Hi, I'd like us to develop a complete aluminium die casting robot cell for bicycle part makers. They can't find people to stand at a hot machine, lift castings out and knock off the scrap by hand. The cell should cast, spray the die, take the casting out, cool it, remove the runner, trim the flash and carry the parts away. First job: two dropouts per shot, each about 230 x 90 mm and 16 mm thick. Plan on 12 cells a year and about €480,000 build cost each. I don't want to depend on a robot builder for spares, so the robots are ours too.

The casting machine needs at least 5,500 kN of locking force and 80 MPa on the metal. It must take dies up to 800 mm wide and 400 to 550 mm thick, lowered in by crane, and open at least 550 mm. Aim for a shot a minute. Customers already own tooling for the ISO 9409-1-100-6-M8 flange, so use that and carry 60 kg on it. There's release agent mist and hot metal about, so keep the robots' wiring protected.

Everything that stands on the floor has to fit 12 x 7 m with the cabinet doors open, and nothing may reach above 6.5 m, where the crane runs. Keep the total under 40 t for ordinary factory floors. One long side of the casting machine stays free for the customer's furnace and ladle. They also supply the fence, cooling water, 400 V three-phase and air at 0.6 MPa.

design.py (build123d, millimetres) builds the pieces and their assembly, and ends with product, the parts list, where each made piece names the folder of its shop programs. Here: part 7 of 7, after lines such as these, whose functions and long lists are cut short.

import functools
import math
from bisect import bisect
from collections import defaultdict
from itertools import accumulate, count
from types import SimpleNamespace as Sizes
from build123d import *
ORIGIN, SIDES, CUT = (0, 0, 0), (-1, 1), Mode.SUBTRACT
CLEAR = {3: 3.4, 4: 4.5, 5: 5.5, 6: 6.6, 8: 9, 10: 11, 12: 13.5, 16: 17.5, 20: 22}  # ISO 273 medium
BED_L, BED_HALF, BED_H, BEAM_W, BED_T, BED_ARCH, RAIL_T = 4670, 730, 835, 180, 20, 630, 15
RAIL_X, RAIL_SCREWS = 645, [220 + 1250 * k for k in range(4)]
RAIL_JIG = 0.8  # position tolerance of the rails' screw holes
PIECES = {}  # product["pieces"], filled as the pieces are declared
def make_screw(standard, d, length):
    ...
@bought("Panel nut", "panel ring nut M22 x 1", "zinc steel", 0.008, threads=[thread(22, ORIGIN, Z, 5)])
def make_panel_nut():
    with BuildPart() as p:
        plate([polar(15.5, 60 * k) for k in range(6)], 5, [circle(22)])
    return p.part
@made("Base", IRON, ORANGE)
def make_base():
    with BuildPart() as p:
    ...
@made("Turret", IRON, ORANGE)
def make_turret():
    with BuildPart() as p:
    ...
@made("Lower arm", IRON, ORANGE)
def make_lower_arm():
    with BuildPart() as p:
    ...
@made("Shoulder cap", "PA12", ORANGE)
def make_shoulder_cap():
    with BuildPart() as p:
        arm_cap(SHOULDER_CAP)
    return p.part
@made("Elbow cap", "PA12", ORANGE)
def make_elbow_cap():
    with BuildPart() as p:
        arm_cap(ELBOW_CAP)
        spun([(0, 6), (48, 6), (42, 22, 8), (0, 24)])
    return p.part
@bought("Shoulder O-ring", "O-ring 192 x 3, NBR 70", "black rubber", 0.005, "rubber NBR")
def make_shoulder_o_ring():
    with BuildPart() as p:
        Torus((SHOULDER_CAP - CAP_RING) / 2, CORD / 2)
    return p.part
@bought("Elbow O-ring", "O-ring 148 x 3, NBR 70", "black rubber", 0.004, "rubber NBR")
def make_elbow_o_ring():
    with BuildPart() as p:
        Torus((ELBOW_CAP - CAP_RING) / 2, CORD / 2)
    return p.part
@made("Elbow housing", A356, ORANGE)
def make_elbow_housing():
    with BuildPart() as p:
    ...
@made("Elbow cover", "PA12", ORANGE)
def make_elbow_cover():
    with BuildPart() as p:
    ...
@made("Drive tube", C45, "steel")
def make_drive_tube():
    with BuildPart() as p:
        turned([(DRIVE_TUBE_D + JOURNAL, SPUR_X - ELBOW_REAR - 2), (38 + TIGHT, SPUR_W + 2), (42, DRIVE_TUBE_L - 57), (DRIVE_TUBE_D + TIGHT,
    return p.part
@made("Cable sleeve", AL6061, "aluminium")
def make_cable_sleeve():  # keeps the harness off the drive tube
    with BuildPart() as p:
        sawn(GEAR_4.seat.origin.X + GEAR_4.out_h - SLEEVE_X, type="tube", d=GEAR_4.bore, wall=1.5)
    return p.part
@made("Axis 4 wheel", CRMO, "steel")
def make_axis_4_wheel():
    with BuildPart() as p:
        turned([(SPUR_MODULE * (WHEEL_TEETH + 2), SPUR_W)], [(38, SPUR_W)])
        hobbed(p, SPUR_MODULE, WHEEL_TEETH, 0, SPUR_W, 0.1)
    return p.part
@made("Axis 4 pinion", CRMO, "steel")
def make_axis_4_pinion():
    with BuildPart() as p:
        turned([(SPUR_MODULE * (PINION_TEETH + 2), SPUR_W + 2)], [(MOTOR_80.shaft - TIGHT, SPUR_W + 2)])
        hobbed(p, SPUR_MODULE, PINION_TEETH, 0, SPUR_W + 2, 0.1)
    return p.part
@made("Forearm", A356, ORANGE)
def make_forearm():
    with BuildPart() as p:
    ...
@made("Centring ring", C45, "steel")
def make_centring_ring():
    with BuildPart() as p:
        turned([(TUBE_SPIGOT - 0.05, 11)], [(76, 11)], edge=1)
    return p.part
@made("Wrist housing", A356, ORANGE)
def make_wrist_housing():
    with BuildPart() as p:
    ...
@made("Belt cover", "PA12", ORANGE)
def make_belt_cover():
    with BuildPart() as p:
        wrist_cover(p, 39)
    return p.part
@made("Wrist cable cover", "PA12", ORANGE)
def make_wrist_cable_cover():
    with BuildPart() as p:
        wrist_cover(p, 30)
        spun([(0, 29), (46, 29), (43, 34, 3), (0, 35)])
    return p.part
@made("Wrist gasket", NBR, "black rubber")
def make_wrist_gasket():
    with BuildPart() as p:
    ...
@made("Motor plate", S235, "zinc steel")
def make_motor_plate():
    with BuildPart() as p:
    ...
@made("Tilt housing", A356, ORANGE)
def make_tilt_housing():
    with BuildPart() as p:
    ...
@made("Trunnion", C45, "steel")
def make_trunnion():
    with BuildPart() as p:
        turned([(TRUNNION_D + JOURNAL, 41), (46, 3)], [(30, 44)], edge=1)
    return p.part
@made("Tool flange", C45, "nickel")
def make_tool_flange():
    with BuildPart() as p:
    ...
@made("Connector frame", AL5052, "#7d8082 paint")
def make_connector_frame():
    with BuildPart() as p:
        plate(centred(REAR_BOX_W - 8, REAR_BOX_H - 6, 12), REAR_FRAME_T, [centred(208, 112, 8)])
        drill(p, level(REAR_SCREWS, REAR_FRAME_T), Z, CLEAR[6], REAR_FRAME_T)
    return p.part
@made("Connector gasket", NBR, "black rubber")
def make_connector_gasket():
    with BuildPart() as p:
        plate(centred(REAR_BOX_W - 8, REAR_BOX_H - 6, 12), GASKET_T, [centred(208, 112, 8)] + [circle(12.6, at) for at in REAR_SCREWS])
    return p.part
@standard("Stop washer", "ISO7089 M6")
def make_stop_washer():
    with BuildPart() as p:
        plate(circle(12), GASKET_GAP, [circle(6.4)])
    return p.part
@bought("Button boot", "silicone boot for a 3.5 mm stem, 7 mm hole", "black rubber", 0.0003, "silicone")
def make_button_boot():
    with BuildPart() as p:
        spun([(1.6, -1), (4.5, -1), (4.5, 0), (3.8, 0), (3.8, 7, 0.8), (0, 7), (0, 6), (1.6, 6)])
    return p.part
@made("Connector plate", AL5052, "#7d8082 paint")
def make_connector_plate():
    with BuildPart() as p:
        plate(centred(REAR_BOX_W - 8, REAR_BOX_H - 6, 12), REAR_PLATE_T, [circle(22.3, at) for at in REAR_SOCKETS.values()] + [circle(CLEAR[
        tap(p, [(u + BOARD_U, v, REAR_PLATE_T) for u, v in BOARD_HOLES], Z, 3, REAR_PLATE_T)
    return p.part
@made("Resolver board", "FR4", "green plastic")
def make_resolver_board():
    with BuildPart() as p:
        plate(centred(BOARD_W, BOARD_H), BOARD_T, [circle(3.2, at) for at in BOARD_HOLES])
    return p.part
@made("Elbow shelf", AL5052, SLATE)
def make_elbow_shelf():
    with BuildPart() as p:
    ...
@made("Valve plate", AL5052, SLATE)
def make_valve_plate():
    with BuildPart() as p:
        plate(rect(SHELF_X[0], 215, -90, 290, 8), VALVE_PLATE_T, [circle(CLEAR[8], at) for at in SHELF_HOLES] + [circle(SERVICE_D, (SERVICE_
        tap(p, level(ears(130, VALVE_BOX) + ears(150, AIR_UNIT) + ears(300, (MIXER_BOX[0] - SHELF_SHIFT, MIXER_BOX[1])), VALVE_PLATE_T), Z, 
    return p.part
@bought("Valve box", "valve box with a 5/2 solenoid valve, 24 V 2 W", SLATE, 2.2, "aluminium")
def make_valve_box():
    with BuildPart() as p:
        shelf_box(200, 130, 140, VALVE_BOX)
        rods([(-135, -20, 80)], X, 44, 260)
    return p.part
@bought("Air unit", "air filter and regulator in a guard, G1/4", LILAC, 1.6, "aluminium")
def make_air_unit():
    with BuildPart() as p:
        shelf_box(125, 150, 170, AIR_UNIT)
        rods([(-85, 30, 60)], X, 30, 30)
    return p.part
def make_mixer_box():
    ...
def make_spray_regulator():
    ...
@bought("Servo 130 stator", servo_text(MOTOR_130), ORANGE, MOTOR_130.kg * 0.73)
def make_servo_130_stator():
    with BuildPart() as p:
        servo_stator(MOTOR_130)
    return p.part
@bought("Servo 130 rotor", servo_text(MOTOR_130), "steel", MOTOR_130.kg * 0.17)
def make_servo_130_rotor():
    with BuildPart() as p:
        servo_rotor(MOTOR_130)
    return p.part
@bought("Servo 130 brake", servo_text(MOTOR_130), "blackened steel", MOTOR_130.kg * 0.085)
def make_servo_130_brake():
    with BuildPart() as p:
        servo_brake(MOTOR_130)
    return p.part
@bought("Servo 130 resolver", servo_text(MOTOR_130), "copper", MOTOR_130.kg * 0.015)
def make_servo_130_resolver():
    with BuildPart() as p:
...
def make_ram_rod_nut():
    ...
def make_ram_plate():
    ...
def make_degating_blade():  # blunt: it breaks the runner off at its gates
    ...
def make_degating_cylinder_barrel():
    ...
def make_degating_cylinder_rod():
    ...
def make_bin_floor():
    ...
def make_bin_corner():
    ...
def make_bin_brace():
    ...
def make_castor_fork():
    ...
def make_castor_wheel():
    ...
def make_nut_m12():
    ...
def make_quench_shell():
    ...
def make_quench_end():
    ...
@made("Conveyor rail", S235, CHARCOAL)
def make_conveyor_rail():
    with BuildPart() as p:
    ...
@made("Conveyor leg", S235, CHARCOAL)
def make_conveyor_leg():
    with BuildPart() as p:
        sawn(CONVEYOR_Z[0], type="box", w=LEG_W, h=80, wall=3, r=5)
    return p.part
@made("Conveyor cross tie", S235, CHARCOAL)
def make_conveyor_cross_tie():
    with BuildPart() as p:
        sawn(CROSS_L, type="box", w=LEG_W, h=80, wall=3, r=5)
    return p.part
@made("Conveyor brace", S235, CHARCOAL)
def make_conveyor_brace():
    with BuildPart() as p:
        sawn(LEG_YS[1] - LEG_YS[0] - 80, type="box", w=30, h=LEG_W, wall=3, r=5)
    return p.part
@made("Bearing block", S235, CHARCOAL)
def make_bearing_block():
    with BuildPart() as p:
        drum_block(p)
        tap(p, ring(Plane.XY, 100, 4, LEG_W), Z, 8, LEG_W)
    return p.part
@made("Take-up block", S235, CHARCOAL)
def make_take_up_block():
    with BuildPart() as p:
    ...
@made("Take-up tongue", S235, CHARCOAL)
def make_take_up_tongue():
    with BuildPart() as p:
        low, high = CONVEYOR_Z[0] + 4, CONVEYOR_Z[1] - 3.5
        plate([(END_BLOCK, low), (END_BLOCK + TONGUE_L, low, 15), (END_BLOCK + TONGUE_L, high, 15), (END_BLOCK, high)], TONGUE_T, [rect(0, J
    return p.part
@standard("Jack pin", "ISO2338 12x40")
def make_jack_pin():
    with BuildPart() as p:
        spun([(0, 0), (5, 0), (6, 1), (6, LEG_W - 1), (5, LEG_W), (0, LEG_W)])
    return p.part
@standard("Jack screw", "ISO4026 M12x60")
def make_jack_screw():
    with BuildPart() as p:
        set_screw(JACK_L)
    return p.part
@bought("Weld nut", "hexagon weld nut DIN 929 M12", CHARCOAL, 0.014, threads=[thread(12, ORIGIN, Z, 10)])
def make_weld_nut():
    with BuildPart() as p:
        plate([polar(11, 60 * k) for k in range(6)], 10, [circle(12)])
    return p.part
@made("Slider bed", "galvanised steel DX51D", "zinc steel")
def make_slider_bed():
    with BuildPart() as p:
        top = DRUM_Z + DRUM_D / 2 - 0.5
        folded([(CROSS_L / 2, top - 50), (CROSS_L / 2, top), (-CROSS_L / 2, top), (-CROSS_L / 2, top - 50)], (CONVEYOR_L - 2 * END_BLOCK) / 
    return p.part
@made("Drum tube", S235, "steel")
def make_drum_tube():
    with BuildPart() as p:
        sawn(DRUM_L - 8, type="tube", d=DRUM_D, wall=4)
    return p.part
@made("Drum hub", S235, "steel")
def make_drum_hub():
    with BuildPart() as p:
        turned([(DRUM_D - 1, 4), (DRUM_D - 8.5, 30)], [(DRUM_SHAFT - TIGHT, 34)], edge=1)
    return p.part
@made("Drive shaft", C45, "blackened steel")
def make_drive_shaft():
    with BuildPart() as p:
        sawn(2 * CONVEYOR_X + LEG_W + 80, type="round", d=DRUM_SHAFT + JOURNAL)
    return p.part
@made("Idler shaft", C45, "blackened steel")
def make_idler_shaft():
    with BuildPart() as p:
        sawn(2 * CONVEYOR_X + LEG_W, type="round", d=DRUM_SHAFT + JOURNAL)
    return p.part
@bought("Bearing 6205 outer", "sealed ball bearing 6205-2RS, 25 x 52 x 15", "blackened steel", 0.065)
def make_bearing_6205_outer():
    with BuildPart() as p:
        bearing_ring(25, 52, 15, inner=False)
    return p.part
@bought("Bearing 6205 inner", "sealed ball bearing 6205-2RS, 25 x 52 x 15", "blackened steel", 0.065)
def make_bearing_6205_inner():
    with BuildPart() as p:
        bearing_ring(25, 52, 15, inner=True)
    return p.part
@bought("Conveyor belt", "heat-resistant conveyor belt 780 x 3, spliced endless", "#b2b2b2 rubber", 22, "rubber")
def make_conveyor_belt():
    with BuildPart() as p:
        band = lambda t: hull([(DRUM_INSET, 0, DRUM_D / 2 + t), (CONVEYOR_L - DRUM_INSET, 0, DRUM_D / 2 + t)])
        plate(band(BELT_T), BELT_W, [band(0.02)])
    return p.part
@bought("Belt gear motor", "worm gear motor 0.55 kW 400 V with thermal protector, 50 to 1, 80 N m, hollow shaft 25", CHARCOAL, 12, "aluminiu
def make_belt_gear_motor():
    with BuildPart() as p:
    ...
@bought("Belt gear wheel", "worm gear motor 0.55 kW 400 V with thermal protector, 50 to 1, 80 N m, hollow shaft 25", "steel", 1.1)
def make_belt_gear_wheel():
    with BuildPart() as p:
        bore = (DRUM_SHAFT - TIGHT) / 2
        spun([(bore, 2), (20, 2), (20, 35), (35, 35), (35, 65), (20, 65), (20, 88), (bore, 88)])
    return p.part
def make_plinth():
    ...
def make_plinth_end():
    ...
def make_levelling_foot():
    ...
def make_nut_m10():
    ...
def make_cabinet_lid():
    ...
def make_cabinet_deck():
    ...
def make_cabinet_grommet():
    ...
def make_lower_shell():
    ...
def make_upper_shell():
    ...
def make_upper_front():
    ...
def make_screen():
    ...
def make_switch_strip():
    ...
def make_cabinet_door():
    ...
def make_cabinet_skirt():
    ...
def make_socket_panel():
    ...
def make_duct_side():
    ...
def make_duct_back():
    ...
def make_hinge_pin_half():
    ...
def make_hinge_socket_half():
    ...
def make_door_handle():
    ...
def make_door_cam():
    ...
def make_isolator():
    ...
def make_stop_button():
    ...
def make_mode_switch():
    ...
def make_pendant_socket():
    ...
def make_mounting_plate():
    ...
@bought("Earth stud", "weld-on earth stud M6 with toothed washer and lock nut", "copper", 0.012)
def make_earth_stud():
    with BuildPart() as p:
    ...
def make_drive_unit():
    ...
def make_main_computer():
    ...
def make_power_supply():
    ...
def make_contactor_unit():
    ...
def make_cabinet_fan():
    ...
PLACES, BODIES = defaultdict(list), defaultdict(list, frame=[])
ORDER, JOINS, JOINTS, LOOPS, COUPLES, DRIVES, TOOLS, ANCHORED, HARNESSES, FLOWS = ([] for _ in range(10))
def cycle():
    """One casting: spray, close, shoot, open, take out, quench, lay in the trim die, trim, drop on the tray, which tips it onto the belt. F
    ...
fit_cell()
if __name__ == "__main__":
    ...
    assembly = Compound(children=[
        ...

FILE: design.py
        *[at * make_gripper_finger() for at in PLACES["Gripper finger"]],  # Gripper finger
        *[at * make_link_pin() for at in PLACES["Link pin"]],  # Link pin
        *[at * make_gripper_cheek() for at in PLACES["Gripper cheek"]],  # Gripper cheek
        *[at * make_screw("ISO4762", 6, 20) for at in PLACES["Screw M6x20"]],  # Screw M6x20
        *[at * make_finger_pin() for at in PLACES["Finger pin"]],  # Finger pin
        *[at * make_mixer_box() for at in PLACES["Mixer box"]],  # Mixer box
        *[at * make_spray_regulator() for at in PLACES["Spray regulator"]],  # Spray regulator
        *[at * make_spray_manifold() for at in PLACES["Spray manifold"]],  # Spray manifold
        *[at * make_manifold_plug() for at in PLACES["Manifold plug"]],  # Manifold plug
        *[at * make_spray_nozzle() for at in PLACES["Spray nozzle"]],  # Spray nozzle
        *[at * make_quench_shell() for at in PLACES["Quench shell"]],  # Quench shell
        *[at * make_quench_end() for at in PLACES["Quench end"]],  # Quench end
        *[at * make_portal_foot() for at in PLACES["Portal foot"]],  # Portal foot
        *[at * make_post_web() for at in PLACES["Post web"]],  # Post web
        *[at * make_post_flange() for at in PLACES["Post flange"]],  # Post flange
        *[at * make_post_gusset() for at in PLACES["Post gusset"]],  # Post gusset
        *[at * make_portal_beam() for at in PLACES["Portal beam"]],  # Portal beam
        *[at * make_degating_anvil() for at in PLACES["Degating anvil"]],  # Degating anvil
        *[at * make_portal_channel() for at in PLACES["Portal channel"]],  # Portal channel
        *[at * make_post_cap() for at in PLACES["Post cap"]],  # Post cap
        *[at * make_cylinder_deck() for at in PLACES["Cylinder deck"]],  # Cylinder deck
        *[at * make_guide_bush() for at in PLACES["Guide bush"]],  # Guide bush
        *[at * make_degating_cylinder_barrel() for at in PLACES["Degating cylinder barrel"]],  # Degating cylinder barrel
        *[at * make_degating_cylinder_rod() for at in PLACES["Degating cylinder rod"]],  # Degating cylinder rod
        *[at * make_screw("ISO4762", 8, 40) for at in PLACES["Screw M8x40"]],  # Screw M8x40
        *[at * make_ram_plate() for at in PLACES["Ram plate"]],  # Ram plate
        *[at * make_degating_blade() for at in PLACES["Degating blade"]],  # Degating blade
        *[at * make_ram_rod_nut() for at in PLACES["Ram rod nut"]],  # Ram rod nut
        *[at * make_ram_rod() for at in PLACES["Ram rod"]],  # Ram rod
        *[at * make_bin_floor() for at in PLACES["Bin floor"]],  # Bin floor
        *[at * make_bin_corner() for at in PLACES["Bin corner"]],  # Bin corner
        *[at * make_bin_brace() for at in PLACES["Bin brace"]],  # Bin brace
        *[at * make_castor_fork() for at in PLACES["Castor fork"]],  # Castor fork
        *[at * make_castor_wheel() for at in PLACES["Castor wheel"]],  # Castor wheel
        *[at * make_nut_m12() for at in PLACES["Nut M12"]],  # Nut M12
        *[at * make_plinth() for at in PLACES["Plinth"]],  # Plinth
        *[at * make_plinth_end() for at in PLACES["Plinth end"]],  # Plinth end
        *[at * make_nut_m10() for at in PLACES["Nut M10"]],  # Nut M10
        *[at * make_levelling_foot() for at in PLACES["Levelling foot"]],  # Levelling foot
        *[at * make_cabinet_deck() for at in PLACES["Cabinet deck"]],  # Cabinet deck
        *[at * make_lower_shell() for at in PLACES["Lower shell"]],  # Lower shell
        *[at * make_mounting_plate() for at in PLACES["Mounting plate"]],  # Mounting plate
        *[at * make_upper_shell() for at in PLACES["Upper shell"]],  # Upper shell
        *[at * make_cabinet_grommet() for at in PLACES["Cabinet grommet"]],  # Cabinet grommet
        *[at * make_cabinet_lid() for at in PLACES["Cabinet lid"]],  # Cabinet lid
        *[at * make_upper_front() for at in PLACES["Upper front"]],  # Upper front
        *[at * make_socket_panel() for at in PLACES["Socket panel"]],  # Socket panel
        *[at * make_switch_strip() for at in PLACES["Switch strip"]],  # Switch strip
        *[at * make_cabinet_skirt() for at in PLACES["Cabinet skirt"]],  # Cabinet skirt
        *[at * make_cabinet_fan() for at in PLACES["Cabinet fan"]],  # Cabinet fan
        *[at * make_duct_back() for at in PLACES["Duct back"]],  # Duct back
        *[at * make_duct_side() for at in PLACES["Duct side"]],  # Duct side
        *[at * make_contactor_unit() for at in PLACES["Contactor unit"]],  # Contactor unit
        *[at * make_power_supply() for at in PLACES["Power supply"]],  # Power supply
        *[at * make_drive_unit() for at in PLACES["Drive unit"]],  # Drive unit
        *[at * make_main_computer() for at in PLACES["Main computer"]],  # Main computer
        *[at * make_isolator() for at in PLACES["Isolator"]],  # Isolator
        *[at * make_stop_button() for at in PLACES["Stop button"]],  # Stop button
        *[at * make_mode_switch() for at in PLACES["Mode switch"]],  # Mode switch
        *[at * make_pendant_socket() for at in PLACES["Pendant socket"]],  # Pendant socket
        *[at * make_screen() for at in PLACES["Screen"]],  # Screen
        *[at * make_cabinet_door() for at in PLACES["Cabinet door"]],  # Cabinet door
        *[at * make_door_handle() for at in PLACES["Door handle"]],  # Door handle
        *[at * make_door_cam() for at in PLACES["Door cam"]],  # Door cam
        *[at * make_hinge_pin_half() for at in PLACES["Hinge pin half"]],  # Hinge pin half
        *[at * make_hinge_socket_half() for at in PLACES["Hinge socket half"]],  # Hinge socket half
    ])

    product = {
        "name": "Aluminium die casting robot cell",
        "yearly": 12,
        "pieces": PIECES,
        "bodies": dict(BODIES),
        "joins": JOINS,
        "joints": JOINTS,
        "loops": LOOPS,
        "couples": COUPLES,
        "drives": DRIVES,
        "tools": TOOLS,
        # Rails, for each arm, from its controller cabinet through the two sockets on the base:
        #   400 V three-phase from the drive unit, by the power socket: motors 1 and 2 8 A each, 3 5 A, 4 and 5 1.6 A, 6 1.3 A; an earth core to each
        #   24 V from the power supply, by the signal socket and the resolver board: six brakes, 3.3 A in all, each from an output of the main computer's safety board or, over a transistor, its release button
        #   24 V from an output of the main computer, by the power socket: the valve on the elbow, 0.25 A; by the hose union come its air, from the plant, or its release agent, from a tank and pump still to be added
        #   3.3 V, 60 mA, made on the resolver board: six resolvers, read in turn and sent over RS-485 to the main computer; a CR2032 keeps the turn count
        #   Mains, 12 A, pass the isolator and the contactor unit; the stop button drops its contactors, which cuts the drive unit and the brakes; fans and screen run from the 24 V
        # Pumps, belt motor, hydraulic valves and light curtain need switchgear with fuses and a controller, by the floor duct; it belongs to the cell and is still to be designed
        # Furnace, ladle, fence and cooling water belong to the site and are left out; die guards with their interlock and lubricating lines belong to the cell and are still to be designed
        "harnesses": HARNESSES,
        # The rails and the deck are drilled from one jig, so that the countersunk screws find their threads
        "tolerances": {"Wear rail": {"features": [{"at": (0, y, RAIL_T / 3), "d": CLEAR[10], "position": RAIL_JIG} for y in RAIL_SCREWS]},
                       "Bed deck": {"features": [{"at": (s * RAIL_X, y, BED_T / 2), "d": 10, "position": RAIL_JIG} for s in SIDES for y in RAIL_SCREWS]}},
        "show": cycle(),
        "spec": {"grams": 33_000_000, "volts": 400, "flows": FLOWS},
        "order": ORDER,  # "wound": the wrist belts are laid over their pulleys, and the conveyor belt is spliced in place
        "stands": False,
        "mounted": ANCHORED,  # press, portal, pedestal and hose trays take floor anchors; the other stations only stand on the floor
    }
